**Product**
A top-entry, five-axis servo take-out robot for injection moulding machines. It has one arm for the moulded part and one for the runner.

**Who needs it and why**
Moulding shops with 220 to 260 t presses. They want the part and the runner out in one trip, and set down separately beside the press.

**Reach and speed**
- Travel to the side of the press: at least 1,400 mm, at 1.8 m/s
- Downward: part arm at least 800 mm, runner arm at least 850 mm, at 2.5 m/s
- In the direction of mould opening: at least 350 mm for each arm
- The part is turned 90 degrees, from upright to face down

**Load**
- Part arm: 5 kg with its tool, centre of mass 60 mm off the tool's mounting face
- Runner arm: 1 kg

**Room and mass**
- Top of the robot, arms up: at most 1,650 mm above the platen
- Lowest point of the bare arms when up: at least 260 mm above the platen
- Mass: at most 350 kg

**Fits to**
- Platen: four M16 on 210 x 140 mm, two 12 mm dowels 140 mm apart (EUROMAP 18 grid)
- Press signals: EUROMAP 67
- Single-phase 230 V, 2,600 W; air at 6 bar

**Safety**
- No arm may drop when the power fails
- The press may close only when the arms are truly clear, whatever the program does

**Business**
- 300 a year
- A middle-priced product: cost matters, but not above speed and uptime
- The maker is a machine builder with a metal shop. Dedicated moulds and dies must be few and cheap. Large pieces have their edges finished by hand, so there should not be many of them.

The designer's answer:

**What the numbers ask for**

The hard case is 5 kg on a long arm, far out to the side. I estimate the part arm's last stage and hand at 4.5 kg, each arm's upper stage at 7 kg, each slide at 17 kg, and the carriage with cabinet and crosswise beam at 58 kg. With both loads, about 120 kg travels along the main beam. These masses are to be weighed on the first machine.

I add margin to the strokes, because conveyors and moulds differ: 1,600 mm sideways, 900 and 950 mm down, and 420 mm crosswise.

**Getting 850 mm down under a 1,650 mm ceiling**

A one-piece arm is simplest. The crosswise beam's middle stands 753 mm above the platen, and the arm must still fill its guides, which reach 136 mm above that, when it is down. With the brief's 850 mm stroke its top then rises to 753 + 136 + 850 = 1,739 mm. Lowering everything until the hand just keeps its 260 mm saves only 36 mm. So the arms are telescopic, with two stages that travel 450 or 475 mm each. The highest point is now the hose chain's arch, at 1,478 mm.

A motor on the second stage would add two axes and their cables. Instead, a belt runs round two pulleys on the first stage. One run is clamped to the slide and the other to the second stage, which therefore moves twice as far.

**Two arms on one crosswise beam**

With a stretch of beam each, 350 mm strokes and the 180 mm that the slides need between centres take 350 + 180 + 350 = 880 mm. Overlapping ranges give 420 mm each within 600 mm, so the arms share two 20 mm rails and one belt. The price is that they can collide. A 200 mm flag on one slide trips a switch on the other 133 mm before their buffers meet, and both brake. Their drives hold them to 1.3 m/s. At the 19 m/s² that the wrist allows, the two then need 1.3² / 19 = 89 mm together, which leaves 17 ms for switch, bus and drives. Their delay must be measured, and the speed lowered if it is longer.

**A beam that must not twist**

The main beam is a steel box, 150 x 100 x 12.5 mm. At full travel the carriage stands about 720 mm beyond the pedestal's head plate. Its weight bends the beam by 1,177 N x 720³ / (3EI) = 0.09 mm. The arms also hang up to 847 mm to one side and twist it with about 520 N m. The closed box turns by 0.0003 rad, or 0.25 mm at the part arm. An open section would twist far more.

Two 25 mm rails, 100 mm apart, carry four heavy ball blocks. The twist loads each by 520 / 0.1 / 2 = 2.6 kN. The crosswise beam is an aluminium extrusion, 80 x 130 mm, because it travels.

**Belts, not screws**

At 1.8 m/s a screw of 40 mm lead turns 45 times a second. A 22 mm core, simply supported over 1.7 m, whirls at about 15. A much thicker one with stiffly held ends would run, but is heavy to spin up. Toothed AT5 belts with steel cords have no such limit. Each drive works on an open belt, clamped at both ends, which loops under the drive's two idlers and over its pulley.

All five servo motors turn at 3,000 rpm through 5:1 reducers:

- Traverse, 750 W, 40 teeth: 2.0 m/s, and 2.39 x 5 x 0.95 / 0.0318 = 356 N rated, three times that at peak. That is 1,069 / 120 = 8.9 m/s².
- Crosswise, 400 W each, 30 teeth: 1.5 m/s, held to 1.3 m/s, 253 N rated.
- Part lift, 600 W: 380 N. Holding takes (7 + 2 x 9.5) x 9.81 = 255 N, since the second stage counts twice.
- Runner lift, 400 W: 253 N, against about 147 N.

Stages at 1.5 m/s give 3.0 m/s at the hands. Both lift motors have 2 N m spring-applied brakes, which hold 2 x 5 / 0.0239 = 419 N at the belt.

The reducers are sunk 6 mm into their plates, which brings the belt near the middle of the shaft.

**Turning the part with air**

The wrist needs two positions only, so a servo there buys nothing. A 36 mm piston drives a rack on a 22-tooth pinion of module 1.5. At 6 bar it holds the tool upright with 611 N x 16.5 mm = 10.1 N m. The load's centre lies 84 mm from the pivot. Lifted at 10 m/s² it needs 5 x 19.8 x 0.084 = 8.3 N m. Adjustable bolts on steel pins set the end angles, and two small shock absorbers take the flip.

For the runner, a 16 mm cylinder closes two toothed jaws through cam slots.

**Where the electronics ride**

With the drives on the pedestal, ten motor and encoder cables would run through the longest chain. With the cabinet on the carriage, that chain carries four cables and one air hose. The carriage pays with 6.5 kg of drives. Two chains feed the slides, and one arches over each arm.

A white box behind the beam holds the mains parts, the safety relays and the press socket. Switches for "both arms up" and "carriage outside" work relays by wire, so the program alone cannot release the press.

**Making 300 a year**

- The pedestal is laser-cut plate and hollow section, welded. A casting would need patterns.
- The two beams get their rail seats in one set-up each on the long machine, so the rails lie true without shimming. The stages' seats are milled there too.
- The crosswise beam and both stages are extruded 6063. Three plain dies are cheap tooling.
- Slides, decks and drive plates are milled from 6061 plate.
- Covers are folded and rolled steel sheet. Only the cabinet's curved lid is ABS, vacuum-formed over one tool.
- Pulleys are cut from bought toothed bar. Guides, reducers, motors, drives and valves are bought.

**Building and reaching it again**

The pedestal is welded and coated, then takes the beam, rails, carriage and crosswise beam. The part slide goes on first. The runner slide goes on 80 mm off its place and is pushed home, so that its flag slips in behind the other. Each first stage is built on a bench and hung on its slide; the vertical drive and the second stage follow. Then come wrist, gripper and the arms' covers, the cabinet, and last the mains box. Belts, switches and cables are set before a cover closes over them. A hatch in the cabinet's back reaches the traverse motor.

**Check against the brief**

- Sideways 1,400 mm at 1.8 m/s: met, 1,600 mm and 2.0 m/s.
- Down 800 and 850 mm at 2.5 m/s: met, 900 and 950 mm at 3.0 m/s.
- Crosswise 350 mm: met, 420 mm each, if the other arm makes way.
- 90 degree turn: met, 25.9 mm of rack / 16.5 mm = 1.57 rad.
- 5 kg at 60 mm: met at 6 bar, if upward acceleration stays within 10 m/s². The lift can do about 39, so the controller limits it to 10 both ways, which costs about 0.2 s in a full stroke. With the tool face down the air holds only 490 N x 16.5 mm = 8.1 N m, so crosswise acceleration is also limited, to 19 of the 23 m/s² available. That asks 8.0 N m, so the limit must come down if the pressure sags. An emergency stop at full speed downward with the lift's full force would ask about 20 N m of the wrist, which would give way until the load settles. The part arm's drives therefore keep to both limits in that stop too. The hand runs on for 3.0² / (2 x 10) = 0.45 m instead of 0.12 m, and takes 3.0 / 10 = 0.3 s, longer than the traverse's 2.0 / 8.9 = 0.22 s. The air may need 26 / 55 = 0.47 s to end a flip. The manual therefore asks for guard doors at least 1.6 m/s x (0.5 + 0.1) s = 0.96 m from the arms' reach, at walking speed and with 0.1 s for switch, relays and drives. A press's own door may stand nearer. It then needs a lock that stops the robot and opens 0.6 s later; this has to be worked out for each press, and the model doesn't have it. No robot may be released until these stopping times have been measured.
- Runner of 1 kg: the lift carries it; the jaws' grip is to be tested.
- Height 1,650 mm: met, 1,478 mm.
- Clearance 260 mm: met, 296 mm in mid-flip.
- Mass 350 kg: met, 310 kg.
- Platen and press socket: met, four M16 on 210 x 140 mm, two 12 mm dowels 140 mm apart, 50-pole EUROMAP 67.
- 230 V, 2,600 W: the motors' ratings add up to 2,550 W before losses, but the axes rarely work together. With the 24 V supply's 144 W all five would pass the limit, so the controller must prevent that. To be tested.
- No drop on power failure: met for an arm at rest, 419 N against 255 N. If the part arm is caught at full speed downward, the brake alone needs about 0.6 m at the hand, so the drive's dynamic brake also shorts the motor's windings; the distance with both must be worked out and tested.
- Press release: wired as asked; to be tested.
- Few moulds and dies: met, three extrusion dies and one forming tool.
- Few large pieces with hand-finished edges: 13 in each robot; the labour is not costed, and the maker must say if that is few enough.
- Cost: not costed; bought parts and labour must be priced before release.
- Uptime: not shown; the life of belts, guides and chains has to be worked out.

Two more weak spots are mine. The part lift's reducer may carry 1,350 N at its shaft and the belt pulls 1,140 N at peak, which leaves (1,350 - 1,140) / 2 = 105 N for its slack side. At 10 m/s² it pulls only 480 N, so the drive's force must be capped, and belt tension worked out and set with a gauge. And the sway of a fully lowered arm after a crosswise move has to be measured, since it may cost cycle time.

design.py (build123d, millimetres) builds the pieces and their assembly, and ends with product, the parts list, where each made piece names the folder of its shop programs. Its other words: bodies: what moves as one, the first standing still; joins: how the copies of a body hold; joints: a tree, each at 0 in the pose drawn; stops: copies that meet at the end of a range; loops: pins that close a linkage; couples: gears, screws, belts and cables; followers: pushed along until they touch; cables: drawn only; order: each copy with the way it comes from, and how far; show: about six seconds of the product at work; stands: false if it is held, hung or bolted down; mounted: what a wall, door or bench holds; slings: cloth or cord fast to two bodies; yearly: how many are made in a year; spec: the ratings, loads, sizes and flows of such a product; drives: what moves each axis; tools: tool points with their payload. Part 1 of 6:

FILE: design.py
"""Five-axis servo take-out robot for injection moulding machines, with two telescopic arms and an air wrist."""

import math
from collections import defaultdict
from contextlib import contextmanager
from functools import cache

from build123d import *


O, X, Y, Z = Vector(0, 0, 0), Vector(1, 0, 0), Vector(0, 1, 0), Vector(0, 0, 1)

TRAVERSE_RANGE = (-170, 1430)
CROSS_RANGES = ((-222, 198), (-298, 122))  # product arm, runner arm
STAGE_STROKES = (450, 475)  # of each stage; the hand goes twice as far
WRIST_FLIP, JAW_SWING = 90, 20

# ---- Metric screws: pitch, clearance hole, counterbore, head, key
PITCH = {3: 0.5, 4: 0.7, 5: 0.8, 6: 1, 8: 1.25, 10: 1.5, 12: 1.75, 16: 2}
TAP_DRILL = {3: 2.5, 4: 3.3, 5: 4.2, 6: 5, 8: 6.8, 10: 8.5, 12: 10.2, 16: 14}
CLEAR = {3: 3.4, 4: 4.5, 5: 5.5, 6: 6.6, 8: 9, 10: 11, 12: 13.5, 16: 17.5}
SINK = {3: 6.5, 4: 8, 5: 10, 6: 11, 8: 15}
CAP_HEAD = {3: (5.5, 2.5), 4: (7, 3), 5: (8.5, 4), 6: (10, 5), 8: (13, 6), 10: (16, 8), 16: (24, 14)}
BUTTON_HEAD = {3: (5.7, 1.65, 2), 4: (7.6, 2.2, 2.5), 5: (9.5, 2.75, 3), 6: (10.5, 3.3, 4)}
BEARINGS = {688: (8, 10.6, 16, 5), 6801: (12, 14.9, 21, 5), 6001: (12, 17.1, 28, 8)}  # bore, inner ring, outside, width
CLINCH = {4: (5.4, 7.9), 5: (6.4, 8.7)}  # self-clinching nuts: hole, body
LEAD_IN, PRESS, DOWEL_PRESS = 0.5, 0.01, 0.02
THIN, SHEET, THICK = 1.5, 2, 3  # sheet steel; a fold has an inner radius of one thickness
EDGE_BREAK = 0.3  # brushed onto the edges of laser-cut pieces that are too large for the tumbler


def grid(xs, ys, zs):
    """Every point that has one of these coordinates along each axis."""
    return [Vector(x, y, z) for x in xs for y in ys for z in zs]


def pair(half, middle=0):
    return [middle - half, middle + half]


def row(first, step, count):
    return [first + k * step for k in range(count)]


def moved(points, x=0, y=0, z=0):
    return [p + Vector(x, y, z) for p in points]


# ---- Pedestal
BASE_L, BASE_W, BASE_T = 400, 200, 18
PLATEN_BOLTS, PLATEN_DOWELS = (105, 70), grid(pair(70), [0], [BASE_T])  # M16 countersunk and 12 mm dowels, on the 35 mm grid of EUROMAP 18
FOOT_L, FOOT_W, FOOT_T = 330, 170, 14
FOOT_BOLTS = (140, 55)
COLUMN_L, COLUMN_W, COLUMN_WALL, COLUMN_R = 200, 150, 12.5, 16
HEAD_X0, HEAD_X1, HEAD_W, HEAD_T = -200, 645, 160, 12
BEAM_Z = 535
COLUMN_Z = BASE_T + FOOT_T
COLUMN_H = BEAM_Z - HEAD_T - COLUMN_Z
VENT_D = 40  # vents the welded column
RIB_T = 15
RIB = [(0, 0), (65, 0), (65, 287, 40), (485, 448, 35), (485, COLUMN_H), (0, COLUMN_H)]
RIB_WINDOW = [(118, 341, 15), (253, 393, 15), (253, 458, 15), (118, 458, 15)]
HEAD_BOLTS, SUNK_BOLTS = grid([575], pair(52), [0]), grid([-160, 150, 360], pair(52), [0])
HEAD_DOWELS = grid([-130, 610], [30], [0])
AIR_UNIT = Vector(-20, COLUMN_W / 2, 420)  # behind the column
AIR_UNIT_SCREWS = grid(pair(20), [0], [0])

# ---- Profile rails: rail width, height, screw, seat of its head, block width, height, length, half pitch of its screws, their size
RAIL_PITCH = 60
GUIDE = {25: (23, 22, 6, 13, 48, 36, 84, 17.5, 6), 20: (20, 15.5, 5, 7, 42, 28, 69, 16, 5), 15: (15, 12.5, 4, 7.2, 34, 24, 57, 13, 4)}  # HGL25, EG20, EG15
RAILS = {"Rail 25": (25, 1900), "Rail 20": (20, 940), "Short rail 20": (20, 760), "Rail 15": (15, 790)}  # size, length
RAIL_HOLES = {name: row(-RAIL_PITCH * (length // RAIL_PITCH) / 2, RAIL_PITCH, length // RAIL_PITCH + 1) for name, (_, length) in RAILS.items()}
LAND_H, SHOULDER_W, SEAT_PLAY = 1, 3, 0.05  # an extrusion has raised lands; the guide's seat is milled in them and leaves a shoulder
NIPPLE_Z = 5.5  # under a block's top

# ---- Toothed belts, profile AT5, with high-flex steel cords
BELT_PITCH, TOOTH_H, TOOTH_ROOT, TOOTH_TIP, BELT_BACK, PITCH_LINE = 5, 1.2, 3.6, 2.5, 1.5, 0.6
WIDE_BELT, BELT, DOUBLING_BELT = 32, 25, 20
BIG_TEETH, TEETH, RETURN_TEETH = 40, 30, 16
GROOVE_H, GROOVE_PLAY, SET_SCREW_Z, KEY_PLAY = 1.3, 0.3, -5, 0.3
IDLER_R, IDLER_RIM_R, IDLER_RIM_T, IDLER_BORE = 25, 27, 3, 24  # the back of such a belt may run on 50 mm
IDLER_GAP, IDLER_SEAT, PIN_SPIGOT = 2, {WIDE_BELT: 13.5, BELT: 10}, 2.5  # from the drive plate: the idler's near face, its bearings' shoulder, the pin's spigot
PIN_D, PIN_SHOULDER_D, IDLER_WASHER_T = 22, 16.5, 3
ANCHOR_L, ANCHOR_T, ANCHOR_SIDE, RIB_W, CLAMP_T = 45, 12, 8.5, 1.2, 7
JACK_Y, JACK_GAP, JACK_THREAD = 8, 15, 20  # two screws draw the belt tight across this gap
JACK_TRAVEL, ANCHOR_LOCKS = 10, (15, 37)  # screws in an anchor's back, from its end
DRIVE_PLATE_T = 12
REDUCTION, EFFICIENCY, MOTOR_RPM, AIR_BAR = 5, 0.95, 3000, 6


def pitch_radius(teeth):
    return teeth * BELT_PITCH / (2 * math.pi)


def tip_radius(teeth):
    return round(pitch_radius(teeth) - PITCH_LINE, 2)


def belt_middle(width):
    """From the drive plate to the middle of the belt."""
    return IDLER_GAP + IDLER_RIM_T + (width + 1) / 2


IDLER_LIFT = BELT_BACK + IDLER_R  # from the belt's land to an idler's axis

# ---- Servo motors and planetary reducers, by frame: pilot, bolt circle, screw, shaft, key
MOTOR = {60: (50, 70, 5, 14, 5), 80: (70, 90, 6, 19, 6)}
REDUCER = {60: (52, 62, 5, 16, 5), 80: (68, 80, 6, 22, 6)}  # output sides of 70 and 90 mm, with bearings for a belt's pull
REDUCER_D, REDUCER_SHOULDER, REDUCER_SIDE_LOAD, REDUCER_PILOT = {60: 70, 80: 90}, {60: 8, 80: 10}, {60: 1350, 80: 2900}, 5
DRIVE_WEB = 6  # the reducer is sunk into its plate, so that the belt runs at the middle of the shaft
REDUCER_L, REDUCER_SHAFT, MOTOR_SHAFT_L = {60: 86, 80: 106}, {60: 36, 80: 46}, {60: 30, 80: 35}
MOTOR_FLANGE_L, MOTOR_EAR_T, BRAKE_L, ENCODER_L, PILOT_H = 26, 8, 35, 20, 3
MOTORS = {"Traverse": (750, 80, 64, False), "Cross": (400, 60, 54, False), "Product lift": (600, 60, 71, True), "Runner lift": (400, 60, 54, True)}  # watts, frame, stator length, brake

# ---- Traverse beam; its origin is the middle of its underside
BEAM_X, BEAM_L, BEAM_W, BEAM_H, BEAM_WALL, BEAM_R = 565, 2070, 150, 100, 12.5, 14
RAIL_Y, SEAT_DEPTH = 50, 1
SEAT_Z = BEAM_H - SEAT_DEPTH
STOP_X, STOP_L, STOP_W, STOP_H, STOP_WEB, STOP_SCREW_Y, BUFFER_Z = 965, 40, 66, 56, 12, 24, 46
STOP_WINDOW = [(13, 17, 4.5), (32, 17, 4.5), (32, 33, 4.5), (21, 44, 4.5), (13, 44, 4.5)]
EYE_X, EYE_Y, EYE_THREAD = 985, -54, 20.5
LUG_ROOT, LUG_REACH, LUG_W = Vector(-EYE_X, -BEAM_W / 2, 85), 175, 25  # carries the third eye out past the centre of mass
LIFTING_LUG = [(0, 0), (-LUG_REACH - 18, 0, 3), (-LUG_REACH - 18, -32, 6), (0, -68)]
LUG_SCREWS = grid([0], [0], [-16, -54])
ACCESS_D, ACCESS_CHAMFER = 18, 0.6  # in the beam's back
BUFFERS = {"Traverse buffer": (20, 15, 6), "Buffer": (15, 6, 5)}  # diameter, height, stud
TRAVERSE_SPAN = 2 * STOP_X - JACK_GAP
CAP_SCREWS = grid([-10], pair(30), [0])  # from the beam's end
TRAVERSE_CAP = [(-57, -2), (8, -2, 2 * THIN), (58, BEAM_H + THIN, 16), (-24, BEAM_H + THIN)]
TRAVERSE_CAP_SCOOP = (-21, 50)
TRAY_X0, TRAY_L, TRAY_W, TRAY_Z, TRAY_LIP, TRAY_FLANGE = 75, 860, 115, 8, 30, 62
TRAY_SCREWS = grid(row(40, 260, 4), [0], [47])
FLAG_X, FLAG_Z, FLAG_L, FLAG_H, FLAG_W = -876, 72, 60, 40, 38  # home and inboard limit of the traverse
CAM_X, CAM_L, CAM_W, CAM_TAB = -85, 930, 19, 83  # tells that the arms are outside the press; its wide end is the outboard limit
SETTING = 2  # each way, in the slots of flags and switches
FLAG_SCREWS, CAM_SCREWS = grid(pair(18), [0], [8]), grid(row(30, 290, 4), [0], [8])

# ---- Cable chains: height, width, radius, pitch of the links
BIG_CHAIN, CHAIN = (35, 65, 75, 46), (28, 42, 63, 30)
CHAIN_WALL, END_LINK, END_SCREW, CHAIN_SCREW_INSET = 1.5, 35, 15, 9
TRAVERSE_CHAIN_FACES, CROSS_CHAIN_FACES, ARM_CHAIN_FACES = (1, -1), (1, 1), (-1, 1)  # 1: the end lies on its outer face
CHAIN_SCREW_YS = pair(CHAIN[1] / 2 - CHAIN_SCREW_INSET)
TRAVERSE_LOOP = Vector(858, 147.5, 637.5)
TRAVERSE_RUNS = (200, 819)  # the fixed run, the moving run

# ---- Mains box; its origin is the middle of its lower front edge
BOX = Vector(450, HEAD_W / 2, 400)
BOX_L, BOX_D, BOX_H = 336, 90, 204
PAN_X, PAN_D = 124, 138  # the lid is a pan, deep enough for the relays
BOX_SCREWS = grid([-140, 0, 140], [0], [BEAM_Z - HEAD_T / 2 - BOX.Z])
BOX_SLOT, BOX_SLOT_SIZE = Vector(BOX_L / 2, TRAVERSE_LOOP.Y - BOX.Y - 11, TRAVERSE_LOOP.Z - BIG_CHAIN[2] - BOX.Z), (48, 20, 8)  # in line with the chain
CHAIN_CABLES = {"signals": (-25, 10), "drives": (-14, 9), "supply": (-4.5, 7), "stop": (4, 7)}  # from the chain's middle, diameter
BOX_VENTS = [(y + 9 * (k % 2), z) for k, z in enumerate(row(120, -8, 7)) for y in row(22 + 9 * (k > 3), 20, 3 - (k > 3))]
INLET, INLET_D = Vector(112, 45, 0), 20
EARTH_STUD, FRAME_EARTH, LID_EARTH = Vector(150, 25, 0), Vector(100, 0, BOX_SCREWS[0].Z), Vector(72, PAN_D, 150)
LUG_T, LUG_END = 0.8, Vector(15, 0, 2)
LID_LIP, LID_PLAY, LID_SEAM = 20, 0.2, 0.5
LID_SCREWS = grid(pair(60), [BOX_D - 13], [0])
DIN_ZS, DIN_L, DIN_STANDOFF = (66, 168), 310, 6
DIN_FACE, DIN_SCREW_XS = DIN_STANDOFF + 7.5, pair(148)
DIN_SCREWS = grid(DIN_SCREW_XS, [0], DIN_ZS)
PRESS_SOCKET, PENDANT_SOCKET = Vector(-105, PAN_D, DIN_ZS[0]), Vector(92, PAN_D, DIN_ZS[0])
PRESS_FLANGE, PRESS_CUTOUT, PRESS_SCREWS, PENDANT_D = (102, 56), (74, 48), grid(pair(46), pair(21), [0]), 20  # EUROMAP 67: panel housing of size 32A
SWITCHGEAR = {"Breaker": (-122, 0, 36, 85, 70), "Mains filter": (-76, 0, 45, 84, 50), "Contactor": (-24, 0, 45, 77, 95), "Safety relay": (16, 0, 22.5, 100, 121), "Guard relay": (43, 0, 22.5, 100, 121),
              "Terminal block": (100, 0, 72, 56, 60), "Signal terminals": (50, 1, 125, 62, 50)}  # place, rail, width, height, depth

# ---- Carriage; its origin is the middle of its plate's top
PLATE_L, PLATE_Y0, PLATE_Y1, PLATE_T, BLOCK_SEAT = 288, -85, 105, 25, 3
CARRIAGE = Vector(-66, 0, BEAM_Z + SEAT_Z + GUIDE[25][5] + PLATE_T - BLOCK_SEAT)
TRAVERSE_BLOCKS = grid(pair(99), pair(RAIL_Y), [BLOCK_SEAT - PLATE_T])
BEAM_SEAT_DEPTH, BLOCK_GRIP, FLOOR_Y0 = 4, 11.5, 78
TRAVERSE_LAND = BEAM_Z + BEAM_H + ANCHOR_T - CARRIAGE.Z
MOUNT_Y, TRAVERSE_PULLEY_Z = belt_middle(WIDE_BELT), 61
TRAVERSE_PULLEY = Vector(0, MOUNT_Y, TRAVERSE_PULLEY_Z)
TRAVERSE_IDLERS = grid(pair(32), [MOUNT_Y], [TRAVERSE_LAND + IDLER_LIFT])
MOUNT_BACK = MOUNT_Y + DRIVE_PLATE_T
MOUNT = [(-52, -34, 8), (52, -34, 8), (52, 90, 20), (28, 113, 20), (-28, 113, 20), (-52, 90, 20)]
MOUNT_FOOT_L, MOUNT_FOOT_W, MOUNT_FOOT_T = 122, 30, 14
MOUNT_SCREWS = grid([-36, 0, 36], [MOUNT_Y], [MOUNT_FOOT_T / 2])
MOUNT_FOOT_SCREWS = grid(pair(52), [MOUNT_BACK + 18], [MOUNT_FOOT_T])
PLATE_WINDOW = (-72, 72, -22, MOUNT_BACK + 1.5)
FLOOR_SCREWS = grid([-45, 50, 130], [92], [0])
PILLARS = [Vector(88, 92, 0), Vector(110, 240, 0), Vector(-120, 241, 0)]
PILLAR_D, POST_THREAD = 16, 15
GAUGE, GAUGE_Z, GAUGE_HOLE_D = Vector(108, -62, 0), 27, 14
GAUGE_SCREWS = grid(pair(9), [12], [0])
HOME_SWITCH, ZONE_SWITCH = Vector(-50, 108, -PLATE_T), Vector(5, 85, -PLATE_T)
PLATE_EAR = (-54, -8, PLATE_Y1 - 10, 118)
FLOOR_HOLE, FLOOR_HOLE_D = Vector(62, 118, THICK), 12  # for their cables
AIR_MANIFOLD = Vector(58, 176, THICK)
MANIFOLD_SCREWS = grid([0], pair(30), [0])
RESISTOR = Vector(-85, 175, THICK)
RESISTOR_SCREWS = grid([0], pair(55), [0])

# ---- Cabinet, about the carriage's origin
CABINET_Y0, CABINET_Y1, NOSE_X, TAIL_X = -25, 260, 261, -196
CABINET_MID = (CABINET_Y0 + CABINET_Y1) / 2
CORNER_X, CORNER_Y = 40, 25
FOOT_X, FOOT_Z0, FOOT_Z1, NOSE_Z = PLATE_L / 2 + SHEET, -20, 20, 110
SLOPE = (NOSE_Z - FOOT_Z1) / (NOSE_X - FOOT_X)
TAIL_Z = FOOT_Z1 + SLOPE * (-TAIL_X - FOOT_X)
RIM_LOW, RIM_HIGH, RIM_STEP, LID_OVERLAP = 199, 225, (5, 31), 15
VENT_YS, VENT_Z, VENT_SIZE = row(CABINET_MID - 104, 13, 17), 155, (76, 6)
CABINET_SCREW_Y, CABINET_SCREW_Z = 50, -12
BACK_SCREWS = grid(pair(120), [CABINET_Y1], [20])
HATCH, HATCH_LAP, HATCH_SCREWS = (-68, 68, 14, 116), 20, grid(pair(79), [CABINET_Y1], [45, 105])  # to the traverse motor, the resistor and the manifold
CABINET_EARTH = Vector(95, CABINET_Y1, 70)
FILTER, FILTER_SIZE = Vector(TAIL_X + SHEET, CABINET_MID, VENT_Z), (246, 92, 10)
FILTER_SCREWS = grid([0], pair(117), pair(30))
LID_SCREW_YS, LID_BACK_SCREWS = pair(60, CABINET_MID), grid([-130, -20], [CABINET_Y1], [RIM_HIGH + 8])
HARNESS_SLOT, HARNESS_SLOT_SIZE = (-167, 96), (32, 52, 6)
HARNESS_LANES, HARNESS_LEVELS = (180, 150), (110, 82)  # y and z of the product and the runner slide's cables under the shelf
LID_WALL, LID_DRAFT, LID_BAND, LID_PANEL, LID_EDGE_R = 3, math.tan(math.radians(3)), 3, (44, 52), 8
LID_PROFILE = [(266.5, 170), (262.2, 252, 22), (165, 272, 90), (80, 322, 70), (-125, 322, 90), (-196.6, 290, 35), (-202.9, 170)]
LID_SIDE_PROFILE = [(245.7, -200), (223.4, 226, 10), (140, 250, 50), (-85, 400), (-750, 400), (-750, -200)]
LID_BEVEL = Vector(CORNER_X, CORNER_Y, 20)
LID_SCREW_X, LID_SCREW_Y = -199.8, 263.9  # the lid's outside at its screws

# ---- Shelf of the drives and boards
SHELF_Z, SHELF_X0, SHELF_X1, SHELF_Y0, SHELF_Y1, PANEL_Z = 126, -154, 230, -18, 252, 292
SHELF_TOP = SHELF_Z + THICK
SHELF_SLOT, SHELF_SLOT_SIZE, SHELF_EARTH = Vector(67, 176, SHELF_TOP), (50, 140, 8), Vector(60, -4, SHELF_Z)
SHELF_BEAM_SCREWS = grid([-120, -88], [-9], [SHELF_Z])
DRIVE_W, DRIVE_H, DRIVE_D, DRIVE_GAP = 42, 156, 150, 10
DRIVE_YS, DRIVE_Z = row(21, DRIVE_W + DRIVE_GAP, 5), 212
PANEL_VENT_L, SHELF_VENT_X, SHELF_VENT_SIZE = 130, -68, (80, 18)  # let the air in between the drives, and under each
DRIVE_SCREW_Z = 72
FAN_SIZE, FAN_SCREW, FAN_T = 70, 30.75, 25
FANS = grid([SHELF_X1], row(CABINET_MID - FAN_SIZE - 1, FAN_SIZE + 1, 3), [169])  # side by side, close behind the slots of the nose
FAN_SEAL = (222, 22, 3)
SUPPLY = Vector(158, 208, SHELF_TOP)
SUPPLY_SCREWS = grid(pair(40), [0], [0])
BOARD_L, BOARD_W, BOARD_T, STANDOFF_H = 110, 86, 1.6, 10
BOARDS = [Vector(156, 44, SHELF_Z + STANDOFF_H), Vector(156, 144, SHELF_Z + STANDOFF_H)]
HEADERS = [{"supply": (34, 34), "link": (0, 34), "drives": (-46, -16)},
           {"supply": (30, 34), "link": (-4, -37), "press": (-26, -26), "product": (-48, 22), "runner": (-48, -1), "home": (-48, -22), "zone": (-33, -37), "pressure": (-18.5, -37), "fan": (50, 2)}]
BOARD_SCREWS = grid(pair(BOARD_L / 2 - 5), pair(BOARD_W / 2 - 5), [0])

# ---- Crosswise beam; its origin is halfway up its rail face, over the traverse beam
CROSS_W, CROSS_H, CROSS_Y0, CROSS_Y1 = 80, 130, -1050, PLATE_Y1
CROSS = CARRIAGE + Vector(CROSS_W - PLATE_L / 2, 0, CROSS_H / 2 - BEAM_SEAT_DEPTH)
CROSS_FRONT, CROSS_BACK, CROSS_TOP, CROSS_BOTTOM = 14, 8, 10, 12  # walls
CROSS_RAILS = {"Rail 20": Vector(0, -530, 50), "Short rail 20": Vector(0, -547, -50)}
CROSS_BOLTS = grid([-60, -26], [-50, 15, 88], [-CROSS_H / 2])
END_BLOCKS, END_BLOCK_SIZE = grid([0], pair(403, CROSS_RAILS["Short rail 20"].Y), [-50]), (44, 20, 28)  # their faces
END_BLOCK_SCREWS, END_BUFFER_X = (21, 36), 17.5
DOGS, DOG_SIZE, DOG_SCREW = [Vector(0, -973, -30), Vector(0, -125, -30)], (60, 12, 20), 20
RATING_PLATE, RATING_SIZE, RATING_T = Vector(0, -856, 2), (200, 46), 0.5
CROSS_CAP = [(-46, -CROSS_H / 2 - 2), (17, -CROSS_H / 2 - 2, 2 * THIN), (58, CROSS_H / 2 + THIN, 14), (-46, CROSS_H / 2 + THIN)]
CROSS_CAP_W, CROSS_CAP_X = 99, -31
CROSS_CAP_SCREWS = grid([-20], pair(20), [0])
CROSS_LAND_X, CROSS_BELT_ENDS = -17, (-988, -88)
CROSS_SPAN = CROSS_BELT_ENDS[1] - CROSS_BELT_ENDS[0] - JACK_GAP
POST_T, POST_X, POST_H, POST_SCREWS, POST_DOWEL = 14, (-54, CROSS_LAND_X + ANCHOR_T), 37, (-44, -31), -20  # the dowel takes the belt's pull
POSTS = grid([0], [CROSS_BELT_ENDS[0] - POST_T / 2, CROSS_BELT_ENDS[1] + POST_T / 2], [CROSS_H / 2])
ANCHOR_PLATE_T, POST_END_SCREWS = 5, grid([POST_X[1]], [0], [5, 21])  # the plate behind the tensioning anchor
ANCHOR_SLOTS = grid([POST_X[1]], [JACK_TRAVEL / 2 - POST_T / 2 - JACK_GAP - at for at in ANCHOR_LOCKS], [21])
CROSS_TRAY_Y, CROSS_TRAY_W, CROSS_TRAY_Z, CROSS_TRAY_LIP = (-1000, -70), 104, -52, 17
CROSS_TRAY_SCREWS = grid([-CROSS_W], row(-960, 212, 5), [-15])

# ---- Slides. The product arm is drawn; the runner arm is its mirror image. The origin is on the first stage's axis, level with the crosswise beam's middle.
STAGE_W, STAGE_D, STAGE_WALL, STAGE_CORE_R, STAGE_Z0, STAGE_L = 60, 40, 7, 8, -182, 800
SLIDE_T = 15
SLIDE_FRONT = -STAGE_W / 2 - GUIDE[15][5]
SLIDE_BACK = SLIDE_FRONT - SLIDE_T
ARM_X = GUIDE[20][5] - SLIDE_BACK
ARM_NAMES = ("Product", "Runner")
ARMS = [(CROSS + Vector(ARM_X, -625, 0), 1), (CROSS + Vector(ARM_X, -369, 0), -1)]  # origin and hand
COVER_X, COVER_Y0, COVER_Y1, COVER_Z0, COVER_Z1, COVER_R = 72, -167, -19, -128, 182, 50
SCOOP = [(COVER_Y0, 33), (-105, 24, 55), (-88, -63, 150), (-84, COVER_Z0)]
SLIDE_Y1 = 82
SLIDE = [(SLIDE_Y1, 181, 4), (COVER_Y0 + THIN, 181, 4), (COVER_Y0 + THIN, 38, 4), (-112, 28, 10), (-92, -20, 10), (-78, -125, 4), (-42, -125, 7), (-42, -160, 4), (-16, -160, 4), (-16, -125, 7), (SLIDE_Y1, -125, 4)]
CROSS_BLOCKS = [Vector(SLIDE_BACK, y, z) for y, z in ((-90, 50), (30, 50), (-33, -50), (42, -50))]
LIFT_BLOCKS = grid([SLIDE_FRONT], [0], [-98, 107])
DATUM_D, DATUM_L = 6, 20  # pins that the blocks are pushed against
CROSS_DATUMS, LIFT_DATUMS = moved(CROSS_BLOCKS[:2], z=-(GUIDE[20][4] + DATUM_D) / 2), moved(LIFT_BLOCKS, y=-(GUIDE[15][4] + DATUM_D) / 2)
STRIKER, STRIKER_SIZE, STRIKER_SCREW = Vector(SLIDE_BACK, -76.75, -50), (27, 16.5, 11.5), 8.5  # meets the buffer ahead of the block
LIFT_LAND_Y = -STAGE_D / 2 - ANCHOR_T
LIFT_FACE = -belt_middle(BELT)
LIFT_PULLEY = Vector(LIFT_FACE, -110, 139)
LIFT_IDLERS = grid([LIFT_FACE], [LIFT_LAND_Y - IDLER_LIFT], [-44, 70])
LIFT_PLATE = [(-152, 180, 6), (-64, 180, 6), (-64, 94, 8), (-38, 88, 6), (-38, -60, 6), (-78, -60, 6), (-96, 40, 10), (-152, 70, 6)]
SPACERS, SPACER_D = [Vector(SLIDE_FRONT, y, z) for y, z in ((-141, 92), (-75, 166), (-74, 14))], 16
COVER_POST, COVER_POST_D = Vector(SLIDE_FRONT, -53, 104), 10
COVER_EDGE_SCREW = Vector(SLIDE_BACK + SLIDE_T / 2, COVER_Y0 + THIN, 59)
BRIDGE, BRIDGE_T, BRIDGE_H, BRIDGE_SCREW, BRIDGE_KEY = Vector(SLIDE_FRONT, -55, -93), 15, 40, 12, 1.5
SWITCH_L, SWITCH_W, SWITCH_GRIP, SWITCH_SCREWS = 35, 18, 15, grid([30], pair(5), [0])
CARRIER_T, CARRIER_SLOTS = 5, grid([26, 60], [0], [0])
CROSS_SWITCH, UP_SWITCH = Vector(SLIDE_BACK - CARRIER_T, -118, -22), Vector(SLIDE_FRONT, -29, -172)
HAND_SWITCH, HAND_FLAG, HAND_FLAG_D = Vector(SLIDE_FRONT, 61, -121), Vector(-20, 61, -112), 18  # tell that the second stage is up
HAND_FLAG_H = HAND_FLAG.X - SLIDE_FRONT - SWITCH_W - SETTING
NEAR_SWITCH, NEAR_FLAG, NEAR_FLAG_SIZE = Vector(SLIDE_BACK, 73, -9), Vector(SLIDE_BACK, 36, -14), (200, 18, 22)
NEAR_FLAG_SCREWS, NEAR_FLAG_FOOT = grid([0], [8, 24], [15]), 32
CARRIER = Vector(SLIDE_BACK, CROSS_SWITCH.Y, CROSS_SWITCH.Z + SWITCH_SCREWS[0].X)
CARRIER_SCREWS = [CARRIER + Y * p.X for p in CARRIER_SLOTS]
LIFT_STOPS, CROSS_STOP_SIZE, CROSS_STOP_SCREW = grid([SLIDE_FRONT], [31], [-108, 69]), (34, 20, 19), 9
LIFT_STOP_SCREWS = [stop + Z * z for stop in LIFT_STOPS for z in pair(CROSS_STOP_SCREW)]
SLIDE_BUFFER = Vector(SLIDE_BACK + SLIDE_T / 2, SLIDE_Y1, 0)
DECK_Z, DECK_X0, DECK_Y0 = 104, -275, -75
DECK_TOP = DECK_Z + DRIVE_PLATE_T
DECK_SCREWS = grid([SLIDE_BACK], [-66, -34, 60], [DECK_Z + DRIVE_PLATE_T / 2])
DECK_SLOT, DECK_EARTH = (-268, -238, -8, 26), Vector(-252, -45, DECK_TOP)
DECK_HOLES, CABLE_HOLE_D = grid([-78], [-50, NEAR_SWITCH.Y], [DECK_TOP]), 9  # for the switches' cables
SLIDE_HOLES = grid([SLIDE_FRONT], [UP_SWITCH.Y, HAND_SWITCH.Y], [131])
CROSS_PULLEY = Vector(-176, -8, DECK_Z)
CROSS_IDLERS = grid([CROSS_LAND_X - ARM_X - IDLER_LIFT], pair(38, CROSS_PULLEY.Y), [DECK_Z])
CROSS_RUN = (BELT, Vector(CROSS_LAND_X, CROSS_BELT_ENDS[0], DECK_Z - belt_middle(BELT)), Y, -X, CROSS_SPAN)  # width, fixed end, way along, way of its back, span
HOOD_X, HOOD_Y1, HOOD_Z1, HOOD_FOOT, HOOD_FLANGE = -137, 36, 288, 22, 24
HOOD_WINDOW = (-5, 188, 46, 20)
HOOD_SCREWS = grid([HOOD_X + 14], [-60, 18], [DECK_TOP])
CHEEK = [(HOOD_X, DECK_Z), (HOOD_X, HOOD_Z1), (-220, HOOD_Z1, 16), (-220, 196, 22), (-244, 180, 6), (-244, DECK_Z)]
CHEEK_SCREWS = [Vector(HOOD_X - 13, DECK_Y0, 227), *grid([-160, -230], [DECK_Y0], [DECK_Z + DRIVE_PLATE_T / 2])]
VALVES, VALVE_SIZE = Vector(-232, 58, DECK_TOP), (80, 48, 90)
VALVE_SCREWS = grid(pair(30), [0], [0])
VACUUM_SWITCH, VACUUM_SCREWS = Vector(8, 12, VALVE_SIZE[2]), grid(pair(20), [0], [0])  # on the product arm's valves
CROSS_LOOP, CROSS_RUNS = Vector(DECK_X0 + CHAIN[1] / 2, -210, DECK_Z - CHAIN[2] - CHAIN[0] / 2), (190, 180)

# ---- Arms, about the slide's origin
STAGE_Z1 = STAGE_Z0 + STAGE_L
STAGE_MID = STAGE_Z0 + STAGE_L / 2
STAGE_SCREWS = grid(pair(23.5), pair(13.5), [0])
END_T = 10
LIFT_RUN = (BELT, Vector(0, LIFT_LAND_Y, STAGE_Z1), -Z, -Y, STAGE_L - JACK_GAP)
GUARD_X, GUARD_Y0, GUARD_Y1, GUARD_FLANGE, GUARD_OVER = 72, -7, 68, 28, 3
GUARD_SCREW_YS, GUARD_SCREW_X = [17, 44], 52  # in its face, in its flange
END_PLATE = [(-43, -36, 3), (28, -36, 3), (GUARD_X, -5, 3), (GUARD_X, GUARD_Y1 - THIN, 3), (23, GUARD_Y1 - THIN, 3), (23, STAGE_D / 2, 7), (-34, STAGE_D / 2, 7), (-34, 38, 3), (-51, 38, 3), (-51, 18, 3), (-43, 4, 8)]
ARM_POST_D, ARM_POST_L, BUFFER_POST, SWITCH_POST = 12, 48, Vector(-44, 30, 0), Vector(-28.5, UP_SWITCH.Y, 0)
RETURN_X, RETURN_Y, RETURN_ZS = 49, 17, (-145, 565)
FORK_W, FORK_D, FORK_SLOT, FORK_BASE, FORK_PIN, FORK_H = 26, 34, 24, 21, 37, 47
FORK_GUIDES = grid([-7.5], pair(8.5), [0])  # one screw draws the fork; two pins guide it, clear of the lock nut's spanner
RETURN_L, RETURN_BORE, RETURN_SPACER, RETURN_SPACER_BORE, WRAP_PLAY = 21, 14, 6.9, 8.1, 0.5
RUN_LAND = tip_radius(RETURN_TEETH)
JAW_W, JAW_T = 38, 7
MOVING_JAW, FIXED_JAW = (40, grid(pair(10), pair(14.5), [0])), (70, grid(row(-25, 25, 3), pair(14.5), [0]))  # length, screws
CHANNEL = GROOVE_H + BELT_BACK  # depth of the channel that lies over a clamped belt
BRIDGE_X = RETURN_X + RUN_LAND - GROOVE_H
SECOND_W, SECOND_D, SECOND_CORE, SECOND_Z0, SECOND_L = 40, 34, (18, 24), -205, 740
SECOND_Y = STAGE_D / 2 + GUIDE[15][5] + SECOND_D / 2
SECOND_Z1 = SECOND_Z0 + SECOND_L
SECOND_BLOCKS = grid([0], [SECOND_Y - SECOND_D / 2], [332, 492])
SECOND_SEAT_PLAY = 0.3  # the blocks lie against one shoulder of their seat, and clear the other
SECOND_SEAT = (-GUIDE[15][4] / 2, GUIDE[15][4] / 2 + SECOND_SEAT_PLAY)
SECOND_SCREWS = grid(pair(14.5), pair(9), [0])
SECOND_WINDOW = (45, 16, 60)  # height of its middle, width, length
HOSE_YS, HOSE_PITCH, HOSE_TURN_Z = row(SECOND_Y + SECOND_D / 2 + 2.5, 4, 2), 7, SECOND_Z0 + 8  # the hoses leave the window sideways, tied flat in two layers, clear of the other arm
BRACKET_Z, BRACKET_X0, BRACKET_Y, BRACKET_SCREW = 482, STAGE_W / 2 + 1, 56, 12
BRACKET_X1 = RETURN_X - RUN_LAND + GROOVE_H
CATCH_POST, CATCH_SPARE = Vector(31, BRACKET_Y, STAGE_Z0), 3  # holds the second stage on its rail if the belt lets go
CATCH_L = BRACKET_Z - MOVING_JAW[0] / 2 - max(STAGE_STROKES) - CATCH_SPARE - BUFFERS["Buffer"][1] - STAGE_Z0
ARM_LOOP, ARM_RUNS = Vector(-74, SECOND_Y, 648), (510, 70)
ARM_CHAIN_X = (ARM_LOOP.X - CHAIN[2] + CHAIN[0] / 2, ARM_LOOP.X + CHAIN[2] + CHAIN[0] / 2)  # the faces on which its two ends lie
ARM_CHAIN_SCREW_Z = [ARM_LOOP.Z - run + END_SCREW for run in ARM_RUNS]
WRAPS = {"Traverse": (BIG_TEETH, WIDE_BELT, TRAVERSE_PULLEY_Z - TRAVERSE_LAND, [p.X for p in TRAVERSE_IDLERS]),
         "Cross": (TEETH, BELT, CROSS_LAND_X - ARM_X - CROSS_PULLEY.X, [p.Y - CROSS_PULLEY.Y for p in CROSS_IDLERS]),
         "Lift": (TEETH, BELT, LIFT_LAND_Y - LIFT_PULLEY.Y, [p.Z - LIFT_PULLEY.Z for p in LIFT_IDLERS])}  # teeth, width, from the pulley to the land, and along it to the idlers
LOW_BRACKET, HIGH_BRACKET = (42, 46, 30, 20), (48, 120, 17, 11.5)  # width, height, foot, screws from the chain's face
SHOE_T, SHOE_Y, HAND_T, HAND_W, HAND_Y = 12, (36, 84), 20, 74, (22, 84)
HAND_Z = SECOND_Z0 - SHOE_T - HAND_T
HAND_SCREWS = grid(pair(29), [46, 74], [0])

# ---- Wrist; its origin is the pivot
WRIST = Vector(0, 32, -418)
WRIST_W, WRIST_Y, WRIST_TOP, WRIST_BOTTOM, EAR_W, EAR_R, EAR_TOP = 44, (-5, 39), HAND_Z - WRIST.Z, -14, 36, 13, 21
WRIST_SIDE = [(WRIST_Y[0], WRIST_TOP), (WRIST_Y[0], 20, 8), (-EAR_R, 11, 10), (-EAR_R, WRIST_BOTTOM, 12), (31, WRIST_BOTTOM, 3), (WRIST_Y[1], 55, 40), (WRIST_Y[1], WRIST_TOP)]
MODULE, PINION_TEETH, PINION_W, PINION_SLOT, BACKLASH = 1.5, 22, 12, 22, 0.1
PINION_R, PINION_HALF = MODULE * PINION_TEETH / 2, PINION_SLOT / 2 - 0.2
PINION_HUB_R, PINION_POCKETS = 10, ((3, 62), (18.5, 24))  # floor and top of each pocket
RACK_D, RACK_Y, RACK_Z0, RACK_FLAT, RACK_SEAL_Z, RACK_THREAD = 16, 17, -34, 20, 92, 14
RACK_GAPS = [(k + 0.5) * math.pi * MODULE for k in range(-7, 2)]  # from the pinion's axis
WRIST_BORE, BORE_FLOOR, PISTON_HUB, PISTON_T, PLUG_T, PLUG_RIM = 36, 126, 5, 10, 8, 2
PISTON_SPARE, PISTON_RECESS = 1, 2  # the stop screws meet before the piston does; the recess centres it on the rack
PISTON_Z = BORE_FLOOR + PISTON_SPARE
RACK_Z1, WRIST_CROWN = PISTON_Z + PISTON_RECESS, PISTON_Z + PISTON_HUB + PISTON_T
PLUG_SEAL, MAGNET_D, MAGNET_SEAT, MAGNET_H = 5, 8, 8.1, 5
RING_MAGNET = (18, 28, 4)  # bore, outside, height; works the end switches at any turn of the piston
WRIST_STROKE = math.radians(WRIST_FLIP) * PINION_R
WRIST_SCREWS = grid(pair(17), pair(17, RACK_Y), [WRIST_TOP])
WRIST_PORTS = grid([0], [WRIST_Y[1]], [129, 170])
WRIST_REEDS = grid([-15], [WRIST_Y[1]], [137, 162])
SHAFT_D, SQUARE, CHEEK_T, CHEEK_X = 12, 8, 7, EAR_W / 2 + 0.5
SHAFT_BEARING, SHAFT_HOLE_D, CHEEK_SLOT_L = 6801, 17, SHAFT_D + 1  # the shaft goes through the hole with its key
FLATS_PLAY = 0.1  # in the cheeks' slots; the stop bolts set the end angles
SHAFT_FLATS = SQUARE - FLATS_PLAY
WRIST_KEY, WRIST_KEY_L, KEYSEAT, SHAFT_THREAD = 4, 20, 2.5, 10
TOOL_Y, TOOL_T, TOOL_W, TOOL_H, TOOL_SCREW_Z = -16, 8, 55, 62, 14
TOOL_HOLES = grid(pair(10), [TOOL_Y - TOOL_T], pair(15))  # M6 for the moulder's tool
PINION_RELIEF = 3  # in the tool plate's back
ANVILS = [(Vector(16.5, WRIST_Y[0] - 1, 26.5), -Y, 19), (Vector(EAR_W / 2 + 11, 26.5, 4), X, 9)]
STOP_BOLTS = [(ANVILS[0][0], 12), (Vector(23, ANVILS[1][0].Z - DATUM_D / 2, -ANVILS[1][0].Y), 20)]  # top of the head, length
HAMMER_X, HAMMER_Y, HAMMER_ZS = -35, TOOL_Y + 6, (-32, 41)  # the hammer cheek's flange, which meets the shock absorbers
ABSORBER_D, ABSORBER_L, ABSORBER_STROKE, ABSORBER_SPARE, PLUNGER_D = 8, 41, 6, 0.5, 3
ABSORBERS = [(Vector(-30, HAMMER_Y + ABSORBER_SPARE, 36), -Y), (Vector(-30, 27, HAMMER_Y + ABSORBER_SPARE), -Z)]  # face, and the way it looks
HOLDER_X, HOLDER = -37, [(4, 21, 2), (16, 6, 2), (35, 6, 2), (35, 26, 2), (19, 26, 3.5), (19, 51, 2), (4, 51, 2)]
HOLDER_SCREWS, ABSORBER_NUTS = grid([-WRIST_W / 2], [11], [27, 45]), [(Vector(-30, 19, 36), Y), (Vector(-30, 27, 6), -Z)]
GREASE_PLUGS = [Vector(WRIST_W / 2, RACK_Y, 72), Vector(WRIST_W / 2, 0.5, 54)]
FITTING_Z, FITTING_L, FITTING_LEG = 130, 98, 34
FITTING_SCREWS = grid([WRIST_W / 2], pair(17, RACK_Y), [150])
FITTINGS = grid(row(41, 22, 3), pair(11, RACK_Y), [FITTING_Z])
TOOL_SOCKET = Vector(106, RACK_Y, FITTING_Z)

# ---- Runner gripper; its origin lies between the jaws' pivots
GRIPPER = Vector(0, WRIST.Y + WRIST_SCREWS[1].Y, -387)
GRIPPER_W, GRIPPER_D, GRIPPER_TOP, GRIPPER_Z0, GRIPPER_STEP, JAW_ROOM = 44, 22, HAND_Z - GRIPPER.Z, -10, 54, 30
GRIPPER_FRONT = [(-14, GRIPPER_Z0), (14, GRIPPER_Z0), (GRIPPER_W / 2, 2), (GRIPPER_W / 2, GRIPPER_TOP), (-GRIPPER_W / 2, GRIPPER_TOP), (-GRIPPER_W / 2, 2)]
PIVOT_X, FINGER_T, FINGER_L, FINGER_SLOT, LEVER_T, TONGUE_T, TONGUE_TOP = 11, 10, 44, 10.4, 3.3, 3, 24
CAM_ANGLE, CLOSED_PIN_Z, CAM_SLOT, CAM_R = 35, 22, (15, 25.5), 4.2  # the slot of a closed jaw leans so far from upright
CAM_OFFSET = CLOSED_PIN_Z * math.sin(math.radians(CAM_ANGLE)) - PIVOT_X * math.cos(math.radians(CAM_ANGLE))  # from the pivot to the slot's line
PIN_Z = (CAM_OFFSET + PIVOT_X * math.cos(math.radians(CAM_ANGLE + JAW_SWING))) / math.sin(math.radians(CAM_ANGLE + JAW_SWING))
GRIPPER_STROKE = round(CLOSED_PIN_Z - PIN_Z, 2)
GRIPPER_BORE, GRIPPER_FLOOR, ROD_D, ROD_SEAL_Z = 16, 66, 8, 45
GRIPPER_CROWN, PISTON_FLOAT = GRIPPER_FLOOR + 18, 0.1  # the rod guides; the piston floats in its bore
GRIPPER_PORTS, GRIPPER_GREASE = grid([GRIPPER_W / 2], [0], [70, 107]), Vector(GRIPPER_W / 2, 0, 41.5)
GRIPPER_REED = Vector(12, GRIPPER_D / 2, 93)  # lies past the end of the magnet's stroke, so that it closes only when the jaws shut on nothing
JAW_LEAN, JAW_TEETH, JAW_PITCH, SCALLOP_D, JAW_GROOVES = 8, 6, 3, 3.4, pair(2.2)  # the gripping face leans back from the tip, so that it hooks
GROOVE_W, GROOVE_DEPTH = 2.2, 2.8
FACE_SCREWS = grid(pair(14), [-GRIPPER_D / 2], [36, 48])


# ================================================================ Ways of drawing

def rounded(points):
    """An outline through the points; a third number rounds that corner."""
    with BuildSketch() as sketch:
        Polygon(*[p[:2] for p in points], align=None)
        for x, y, radius in (p for p in points if len(p) == 3 and p[2]):
            fillet(sketch.vertices().sort_by_distance((x, y, 0))[0], radius)
    return sketch.sketch


def beside(points, distance, closed=False):
    """The same path, moved to its left; the radii stay concentric."""
    corners = [Vector(*p[:2]) for p in points]
    ways = [(b - a).normalized() for a, b in zip(corners, corners[1:] + corners[:closed])]
    moved = []
    for k, (corner, point) in enumerate(zip(corners, points)):
        before, after = ways[k - 1 if k or closed else 0], ways[min(k, len(ways) - 1)]
        place = corner + Z.cross(before + after) * distance / (1 + before.dot(after))
        radius = [point[2] - math.copysign(1, before.cross(after).Z) * distance] if len(point) == 3 else []
        moved.append((place.X, place.Y, *radius))
    return moved


def folded(points, thickness):
    """The section of a sheet that lies left of the path. A bend's inner radius is the thickness, unless the path gives its own."""
    path = [points[0]]
    for a, b, c in zip(points, points[1:], points[2:]):
        turns_left = (b[0] - a[0]) * (c[1] - b[1]) > (b[1] - a[1]) * (c[0] - b[0])
        path.append(b if len(b) == 3 else (*b, thickness * (2 if turns_left else 1)))
    path.append(points[-1])
    return rounded(path + beside(path, thickness)[::-1])


def window(x0, x1, y0, y1, radius=0):
    return rounded([(x0, y0, radius), (x1, y0, radius), (x1, y1, radius), (x0, y1, radius)])


def along_x(sketch, x0, x1, mode=Mode.ADD):
    """Extrudes a sketch that is drawn in y and z."""
    extrude(Plane.YZ.offset(x0) * sketch, x1 - x0, dir=X, mode=mode)


def along_y(sketch, y0, y1, mode=Mode.ADD):
    """Extrudes a sketch that is drawn in x and z."""
    extrude(Plane.XZ.offset(-y0) * sketch, y1 - y0, dir=Y, mode=mode)


def along_z(sketch, z0, z1, mode=Mode.ADD):
    extrude(Plane.XY.offset(z0) * sketch, z1 - z0, dir=Z, mode=mode)


def cuboid(x0, x1, y0, y1, z0, z1, mode=Mode.ADD):
    with Locations(((x0 + x1) / 2, (y0 + y1) / 2, (z0 + z1) / 2)):
        Box(abs(x1 - x0), abs(y1 - y0), abs(z1 - z0), mode=mode)


def spun(profile):
    """A solid of revolution about z, from its corners (radius, z)."""
    return Solid.revolve(Face(Wire.make_polygon([(r, 0, z) for r, z in profile])), 360, Axis.Z)


def aim(point, way, across=None):
    """A place whose z axis points along way."""
    return Location(Plane(point, x_dir=across, z_dir=way))


def sink(places, way, profile, mode=Mode.SUBTRACT):
    """A round feature at each place; way points out of the face, and the profile's z is measured along it."""
    with Locations(*[aim(p, way) for p in places]):
        add(spun([(0, profile[0][1]), *profile, (0, profile[-1][1])] if profile[-1][0] else [(0, profile[0][1]), *profile]), mode=mode)


def boss(places, way, d, height):
    sink(places, way, [(d / 2, height), (d / 2, 0)], Mode.ADD)


def drill(places, way, d, depth):
    sink(places, way, [(d / 2, 0), (d / 2, -depth)])


def seat(places, way, d, depth):
    """A reamed or bored hole with its lead-in."""
    sink(places, way, [(d / 2 + LEAD_IN, 0), (d / 2, -LEAD_IN), (d / 2, -depth)])


def tap(places, way, d, depth):
    """A blind thread, with its pilot hole three pitches deeper."""
    core, floor = TAP_DRILL[d] / 2, depth + 3 * PITCH[d]
    sink(places, way, [(d / 2, 0), (d / 2, -depth), (core, -depth), (core, -floor), (0, -floor - core * math.tan(math.radians(20)))])


def counterbore(places, way, d, depth):
    """For a cap screw whose head lies 0.5 below the face."""
    sink(places, way, [(SINK[d] / 2, 0), (SINK[d] / 2, -d - 0.5), (CLEAR[d] / 2, -d - 0.5), (CLEAR[d] / 2, -depth)])


def countersink(places, way, d, depth):
    sink(places, way, [(1.12 * d, 0), (CLEAR[d] / 2, CLEAR[d] / 2 - 1.12 * d), (CLEAR[d] / 2, -depth)])


def break_outline(sheet, thickness, size):
    """Breaks both edges of a sheet's cut rim; a size of 0 leaves them as the laser does."""
    rim = [face for face in sheet.faces().filter_by(GeomType.PLANE) if 2 * face.area / face.outer_wire().length < thickness]
    if size:
        chamfer([edge for face in rim for edge in face.edges().filter_by(GeomType.LINE) if edge.length > 2 * thickness], size)


def about(origin, points):
    return [origin + p for p in points]


def bolt_circle(d, z=0):
    return grid(pair(d / 8 ** 0.5), pair(d / 8 ** 0.5), [z])


def block_screws(size, places, way):
    """The four screws of each ball block whose top faces along way."""
    half = GUIDE[size][7]
    return [p + corner for p in places for corner in grid(*([0] if abs(w) else pair(half) for w in way))]


def other_hand(part):
    with BuildPart() as piece:
        add(mirror(part, Plane.XZ, mode=Mode.PRIVATE))
    return piece.part


# ================================================================ Pedestal and traverse beam

def make_base_plate():
    with BuildPart() as plate:
        with BuildSketch():
            RectangleRounded(BASE_L, BASE_W, 12)
        extrude(amount=BASE_T)
        drill(grid(pair(FOOT_BOLTS[0]), pair(FOOT_BOLTS[1]), [BASE_T]), Z, 16, BASE_T)
        countersink(grid(pair(PLATEN_BOLTS[0]), pair(PLATEN_BOLTS[1]), [BASE_T]), Z, 16, BASE_T)
        seat(PLATEN_DOWELS, Z, 12, BASE_T)
    return plate.part


def make_foot(edge_break=EDGE_BREAK):
    with BuildPart() as foot:
        with BuildSketch():
            RectangleRounded(FOOT_L, FOOT_W, 6)
            Circle(VENT_D / 2, mode=Mode.SUBTRACT)
        extrude(amount=FOOT_T)
        break_outline(foot, FOOT_T, edge_break)
        drill(grid(pair(FOOT_BOLTS[0]), pair(FOOT_BOLTS[1]), [FOOT_T]), Z, CLEAR[16], FOOT_T)
    return foot.part


def make_column():
    with BuildPart() as column:
        with BuildSketch():
            RectangleRounded(COLUMN_L, COLUMN_W, COLUMN_R)
            RectangleRounded(COLUMN_L - 2 * COLUMN_WALL, COLUMN_W - 2 * COLUMN_WALL, COLUMN_R - COLUMN_WALL, mode=Mode.SUBTRACT)
        extrude(amount=COLUMN_H)
        drill(about(AIR_UNIT - Z * COLUMN_Z, AIR_UNIT_SCREWS), Y, 5, COLUMN_WALL)
    return column.part


def make_rib(edge_break=EDGE_BREAK):
    with BuildPart() as rib:
        along_y(rounded(RIB), -RIB_T / 2, RIB_T / 2)
        along_y(rounded(RIB_WINDOW), -RIB_T, RIB_T, Mode.SUBTRACT)
        break_outline(rib, RIB_T, edge_break)
    return rib.part

def make_head_plate():
    with BuildPart() as plate:
        along_z(window(HEAD_X0, HEAD_X1, -HEAD_W / 2, HEAD_W / 2, 6), -HEAD_T, 0)
        drill(HEAD_BOLTS, Z, CLEAR[10], HEAD_T)
        countersink(moved(SUNK_BOLTS, z=-HEAD_T), -Z, 10, HEAD_T)
        seat(HEAD_DOWELS, Z, 8 - DOWEL_PRESS, HEAD_T)
        tap(about(BOX - Z * BEAM_Z, BOX_SCREWS + [FRAME_EARTH]), Y, 5, 12)
    return plate.part


def make_traverse_beam():
    land = RAIL_Y - GUIDE[25][0] / 2
    with BuildPart() as beam:
        with BuildSketch(Plane.YZ):
            with Locations((0, BEAM_H / 2)):
                RectangleRounded(BEAM_W, BEAM_H, BEAM_R)
                RectangleRounded(BEAM_W - 2 * BEAM_WALL, BEAM_H - 2 * BEAM_WALL, BEAM_R - BEAM_WALL, mode=Mode.SUBTRACT)
        extrude(amount=BEAM_L / 2, both=True)
        for side in (-1, 1):  # rail seats, each with a shoulder that lines its rail up
            cuboid(-BEAM_L, BEAM_L, side * land, side * BEAM_W, SEAT_Z, BEAM_H, Mode.SUBTRACT)
        drill(grid(RAIL_HOLES["Rail 25"], pair(RAIL_Y), [BEAM_H]), Z, 6, BEAM_WALL)
        drill(grid(pair(EYE_X), [EYE_Y], [BEAM_H]), Z, 12, BEAM_WALL)
        drill(about(LUG_ROOT, LUG_SCREWS), -Y, CLEAR[10], BEAM_WALL)
        sink(moved(about(LUG_ROOT, LUG_SCREWS), y=BEAM_W), Y, [(ACCESS_D / 2 + ACCESS_CHAMFER, 0), (ACCESS_D / 2, -ACCESS_CHAMFER), (ACCESS_D / 2, -BEAM_WALL)])  # the lug's screws go in through these
        drill(grid(pair(STOP_X + STOP_L / 2), pair(STOP_SCREW_Y), [BEAM_H]), Z, 8, BEAM_WALL)
        drill(grid(pair(BEAM_L / 2 + CAP_SCREWS[0].X), [p.Y for p in CAP_SCREWS], [BEAM_H]), Z, 4, BEAM_WALL)
        drill(moved(HEAD_BOLTS + SUNK_BOLTS, x=-BEAM_X), -Z, 10, BEAM_WALL)
        seat(moved(HEAD_DOWELS, x=-BEAM_X), -Z, 8.05, BEAM_WALL)
        drill(moved(TRAY_SCREWS, TRAY_X0, BEAM_W / 2, TRAY_Z), Y, 5, BEAM_WALL)
        drill(moved(FLAG_SCREWS, FLAG_X, BEAM_W / 2, FLAG_Z) + moved(CAM_SCREWS, CAM_X, BEAM_W / 2, FLAG_Z), Y, 4, BEAM_WALL)
    return beam.part


def make_lifting_lug():
    with BuildPart() as lug:
        along_x(rounded(LIFTING_LUG), -LUG_W / 2, LUG_W / 2)
        tap(LUG_SCREWS, Y, 10, 20)
        tap([Y * -LUG_REACH], Z, 12, EYE_THREAD + 3)
    return lug.part


def make_end_stop():
    with BuildPart() as stop:
        cuboid(0, STOP_L, -STOP_W / 2, STOP_W / 2, 0, ANCHOR_T)
        along_y(rounded([(0, 0), (STOP_L, 0), (STOP_L, 37, 3), (21, STOP_H, 3), (0, STOP_H)]), -STOP_WEB / 2, STOP_WEB / 2)
        along_y(rounded(STOP_WINDOW), -STOP_WEB, STOP_WEB, Mode.SUBTRACT)
        drill(grid([STOP_L / 2], pair(STOP_SCREW_Y), [ANCHOR_T]), Z, CLEAR[8], ANCHOR_T)
        drill(grid([0], pair(JACK_Y), [ANCHOR_T / 2]), -X, CLEAR[5], STOP_L)
        tap([Vector(0, 0, BUFFER_Z)], -X, 6, 7.5)
    return stop.part


def cap_band(profile, width, screws):
    with BuildPart() as band:
        along_y(folded(profile, THIN), -width / 2, width / 2)
        drill(moved(screws, z=profile[-1][1]), Z, CLEAR[4], THIN)
    return band.part


def make_traverse_cap():
    return cap_band(TRAVERSE_CAP, BEAM_W + 1, CAP_SCREWS)


def make_traverse_cap_cheek():
    with BuildPart() as cheek:
        with BuildSketch(Plane.XZ):
            add(rounded(TRAVERSE_CAP))
            with BuildLine():
                ThreePointArc(TRAVERSE_CAP[0], TRAVERSE_CAP_SCOOP, TRAVERSE_CAP[-1])
                Line(TRAVERSE_CAP[-1], TRAVERSE_CAP[0])
            make_face(mode=Mode.SUBTRACT)
        extrude(amount=THIN / 2, both=True)
    return cheek.part


def make_cross_cap():
    return cap_band(CROSS_CAP, CROSS_CAP_W, CROSS_CAP_SCREWS)


def make_cross_cap_cheek():
    with BuildPart() as cheek:
        along_y(rounded(CROSS_CAP), -THIN / 2, THIN / 2)
    return cheek.part


def chain_screws(chain, runs, faces):
    """For the fixed and the moving end of a chain: the places of its two screws on the face on which it lies, and the way into the chain."""
    height, width, radius, _ = chain
    return [(grid([END_SCREW - run], pair(width / 2 - CHAIN_SCREW_INSET), [side * (radius + face * height / 2)]), Z * -side * face) for run, side, face in zip(runs, (-1, 1), faces)]


def make_traverse_tray(edge_break=EDGE_BREAK):
    origin = Vector(BEAM_X + TRAY_X0, BEAM_W / 2, BEAM_Z + TRAY_Z)
    with BuildPart() as tray:
        along_x(folded([(0, TRAY_FLANGE), (0, 0), (TRAY_W, 0), (TRAY_W, TRAY_LIP)], SHEET), 0, TRAY_L)
        break_outline(tray, SHEET, edge_break)
        drill(TRAY_SCREWS, -Y, CLEAR[5], SHEET)
        drill(about(TRAVERSE_LOOP - origin, chain_screws(BIG_CHAIN, TRAVERSE_RUNS, TRAVERSE_CHAIN_FACES)[0][0]), Z, CLINCH[4][0], SHEET)
    return tray.part


def flag(x0, x1, screws):
    """An angle on the beam's back; its slots set the gap to the switch."""
    along_x(folded([(FLAG_W, FLAG_H), (0, FLAG_H), (0, 0)], THICK), x0, x1)
    with BuildSketch(Plane.XZ) as slots:
        with Locations(*[(p.X, p.Z) for p in screws]):
            SlotCenterToCenter(2 * SETTING, CLEAR[4], rotation=90)
    extrude(slots.sketch, -THICK, mode=Mode.SUBTRACT)


def make_home_flag():
    with BuildPart() as home:
        flag(-FLAG_L / 2, FLAG_L / 2, FLAG_SCREWS)
    return home.part


def make_zone_cam(edge_break=EDGE_BREAK):
    with BuildPart() as cam:
        flag(0, CAM_L, CAM_SCREWS)
        along_z(window(-10, CAM_L - CAM_TAB, CAM_W, FLAG_W + 10, 3), 0, FLAG_H, Mode.SUBTRACT)
        break_outline(cam, THICK, edge_break)
    return cam.part


def make_mains_box(edge_break=EDGE_BREAK):
    flat_l, bend = BOX_L / 2 - 2 * THIN, 2 * THIN
    with BuildPart() as box:
        along_x(folded([(BOX_D, BOX_H), (0, BOX_H), (0, 0), (BOX_D, 0)], THIN), -flat_l, flat_l)
        along_z(folded([(-BOX_L / 2, BOX_D), (-BOX_L / 2, 0), (BOX_L / 2, 0), (BOX_L / 2, BOX_D)], THIN), bend, BOX_H - bend)
        for x in (-BOX_L / 2, BOX_L / 2 - THIN):  # the end walls widen to close the corners
            cuboid(x, x + THIN, bend + THIN, BOX_D, 0, BOX_H)
        for z in (0, BOX_H - THIN):
            cuboid(-flat_l - 1, flat_l + 1, bend + THIN, BOX_D, z, z + THIN)
        with BuildSketch(Plane.YZ.offset(BOX_L / 2)):
            with Locations(*BOX_VENTS):
                SlotOverall(14, 3)
        extrude(amount=-THIN, mode=Mode.SUBTRACT)
        with BuildSketch(Plane(BOX_SLOT, x_dir=Y, z_dir=X)):
            RectangleRounded(*BOX_SLOT_SIZE)
        extrude(amount=-THIN, mode=Mode.SUBTRACT)
        break_outline(box, THIN, edge_break)
        drill([INLET], -Z, INLET_D + 0.4, THIN)
        drill(BOX_SCREWS + [FRAME_EARTH], -Y, CLEAR[5], THIN)
        drill(DIN_SCREWS, -Y, 7.1, THIN)
        drill([EARTH_STUD], -Z, 5, THIN)
        drill(LID_SCREWS, -Z, CLINCH[4][0], THIN)
        drill(moved(LID_SCREWS, z=BOX_H), Z, CLINCH[4][0], THIN)
    return box.part


def press_screws(y):
    return [Vector(PRESS_SOCKET.X + p.X, y, PRESS_SOCKET.Z + p.Y) for p in PRESS_SCREWS]
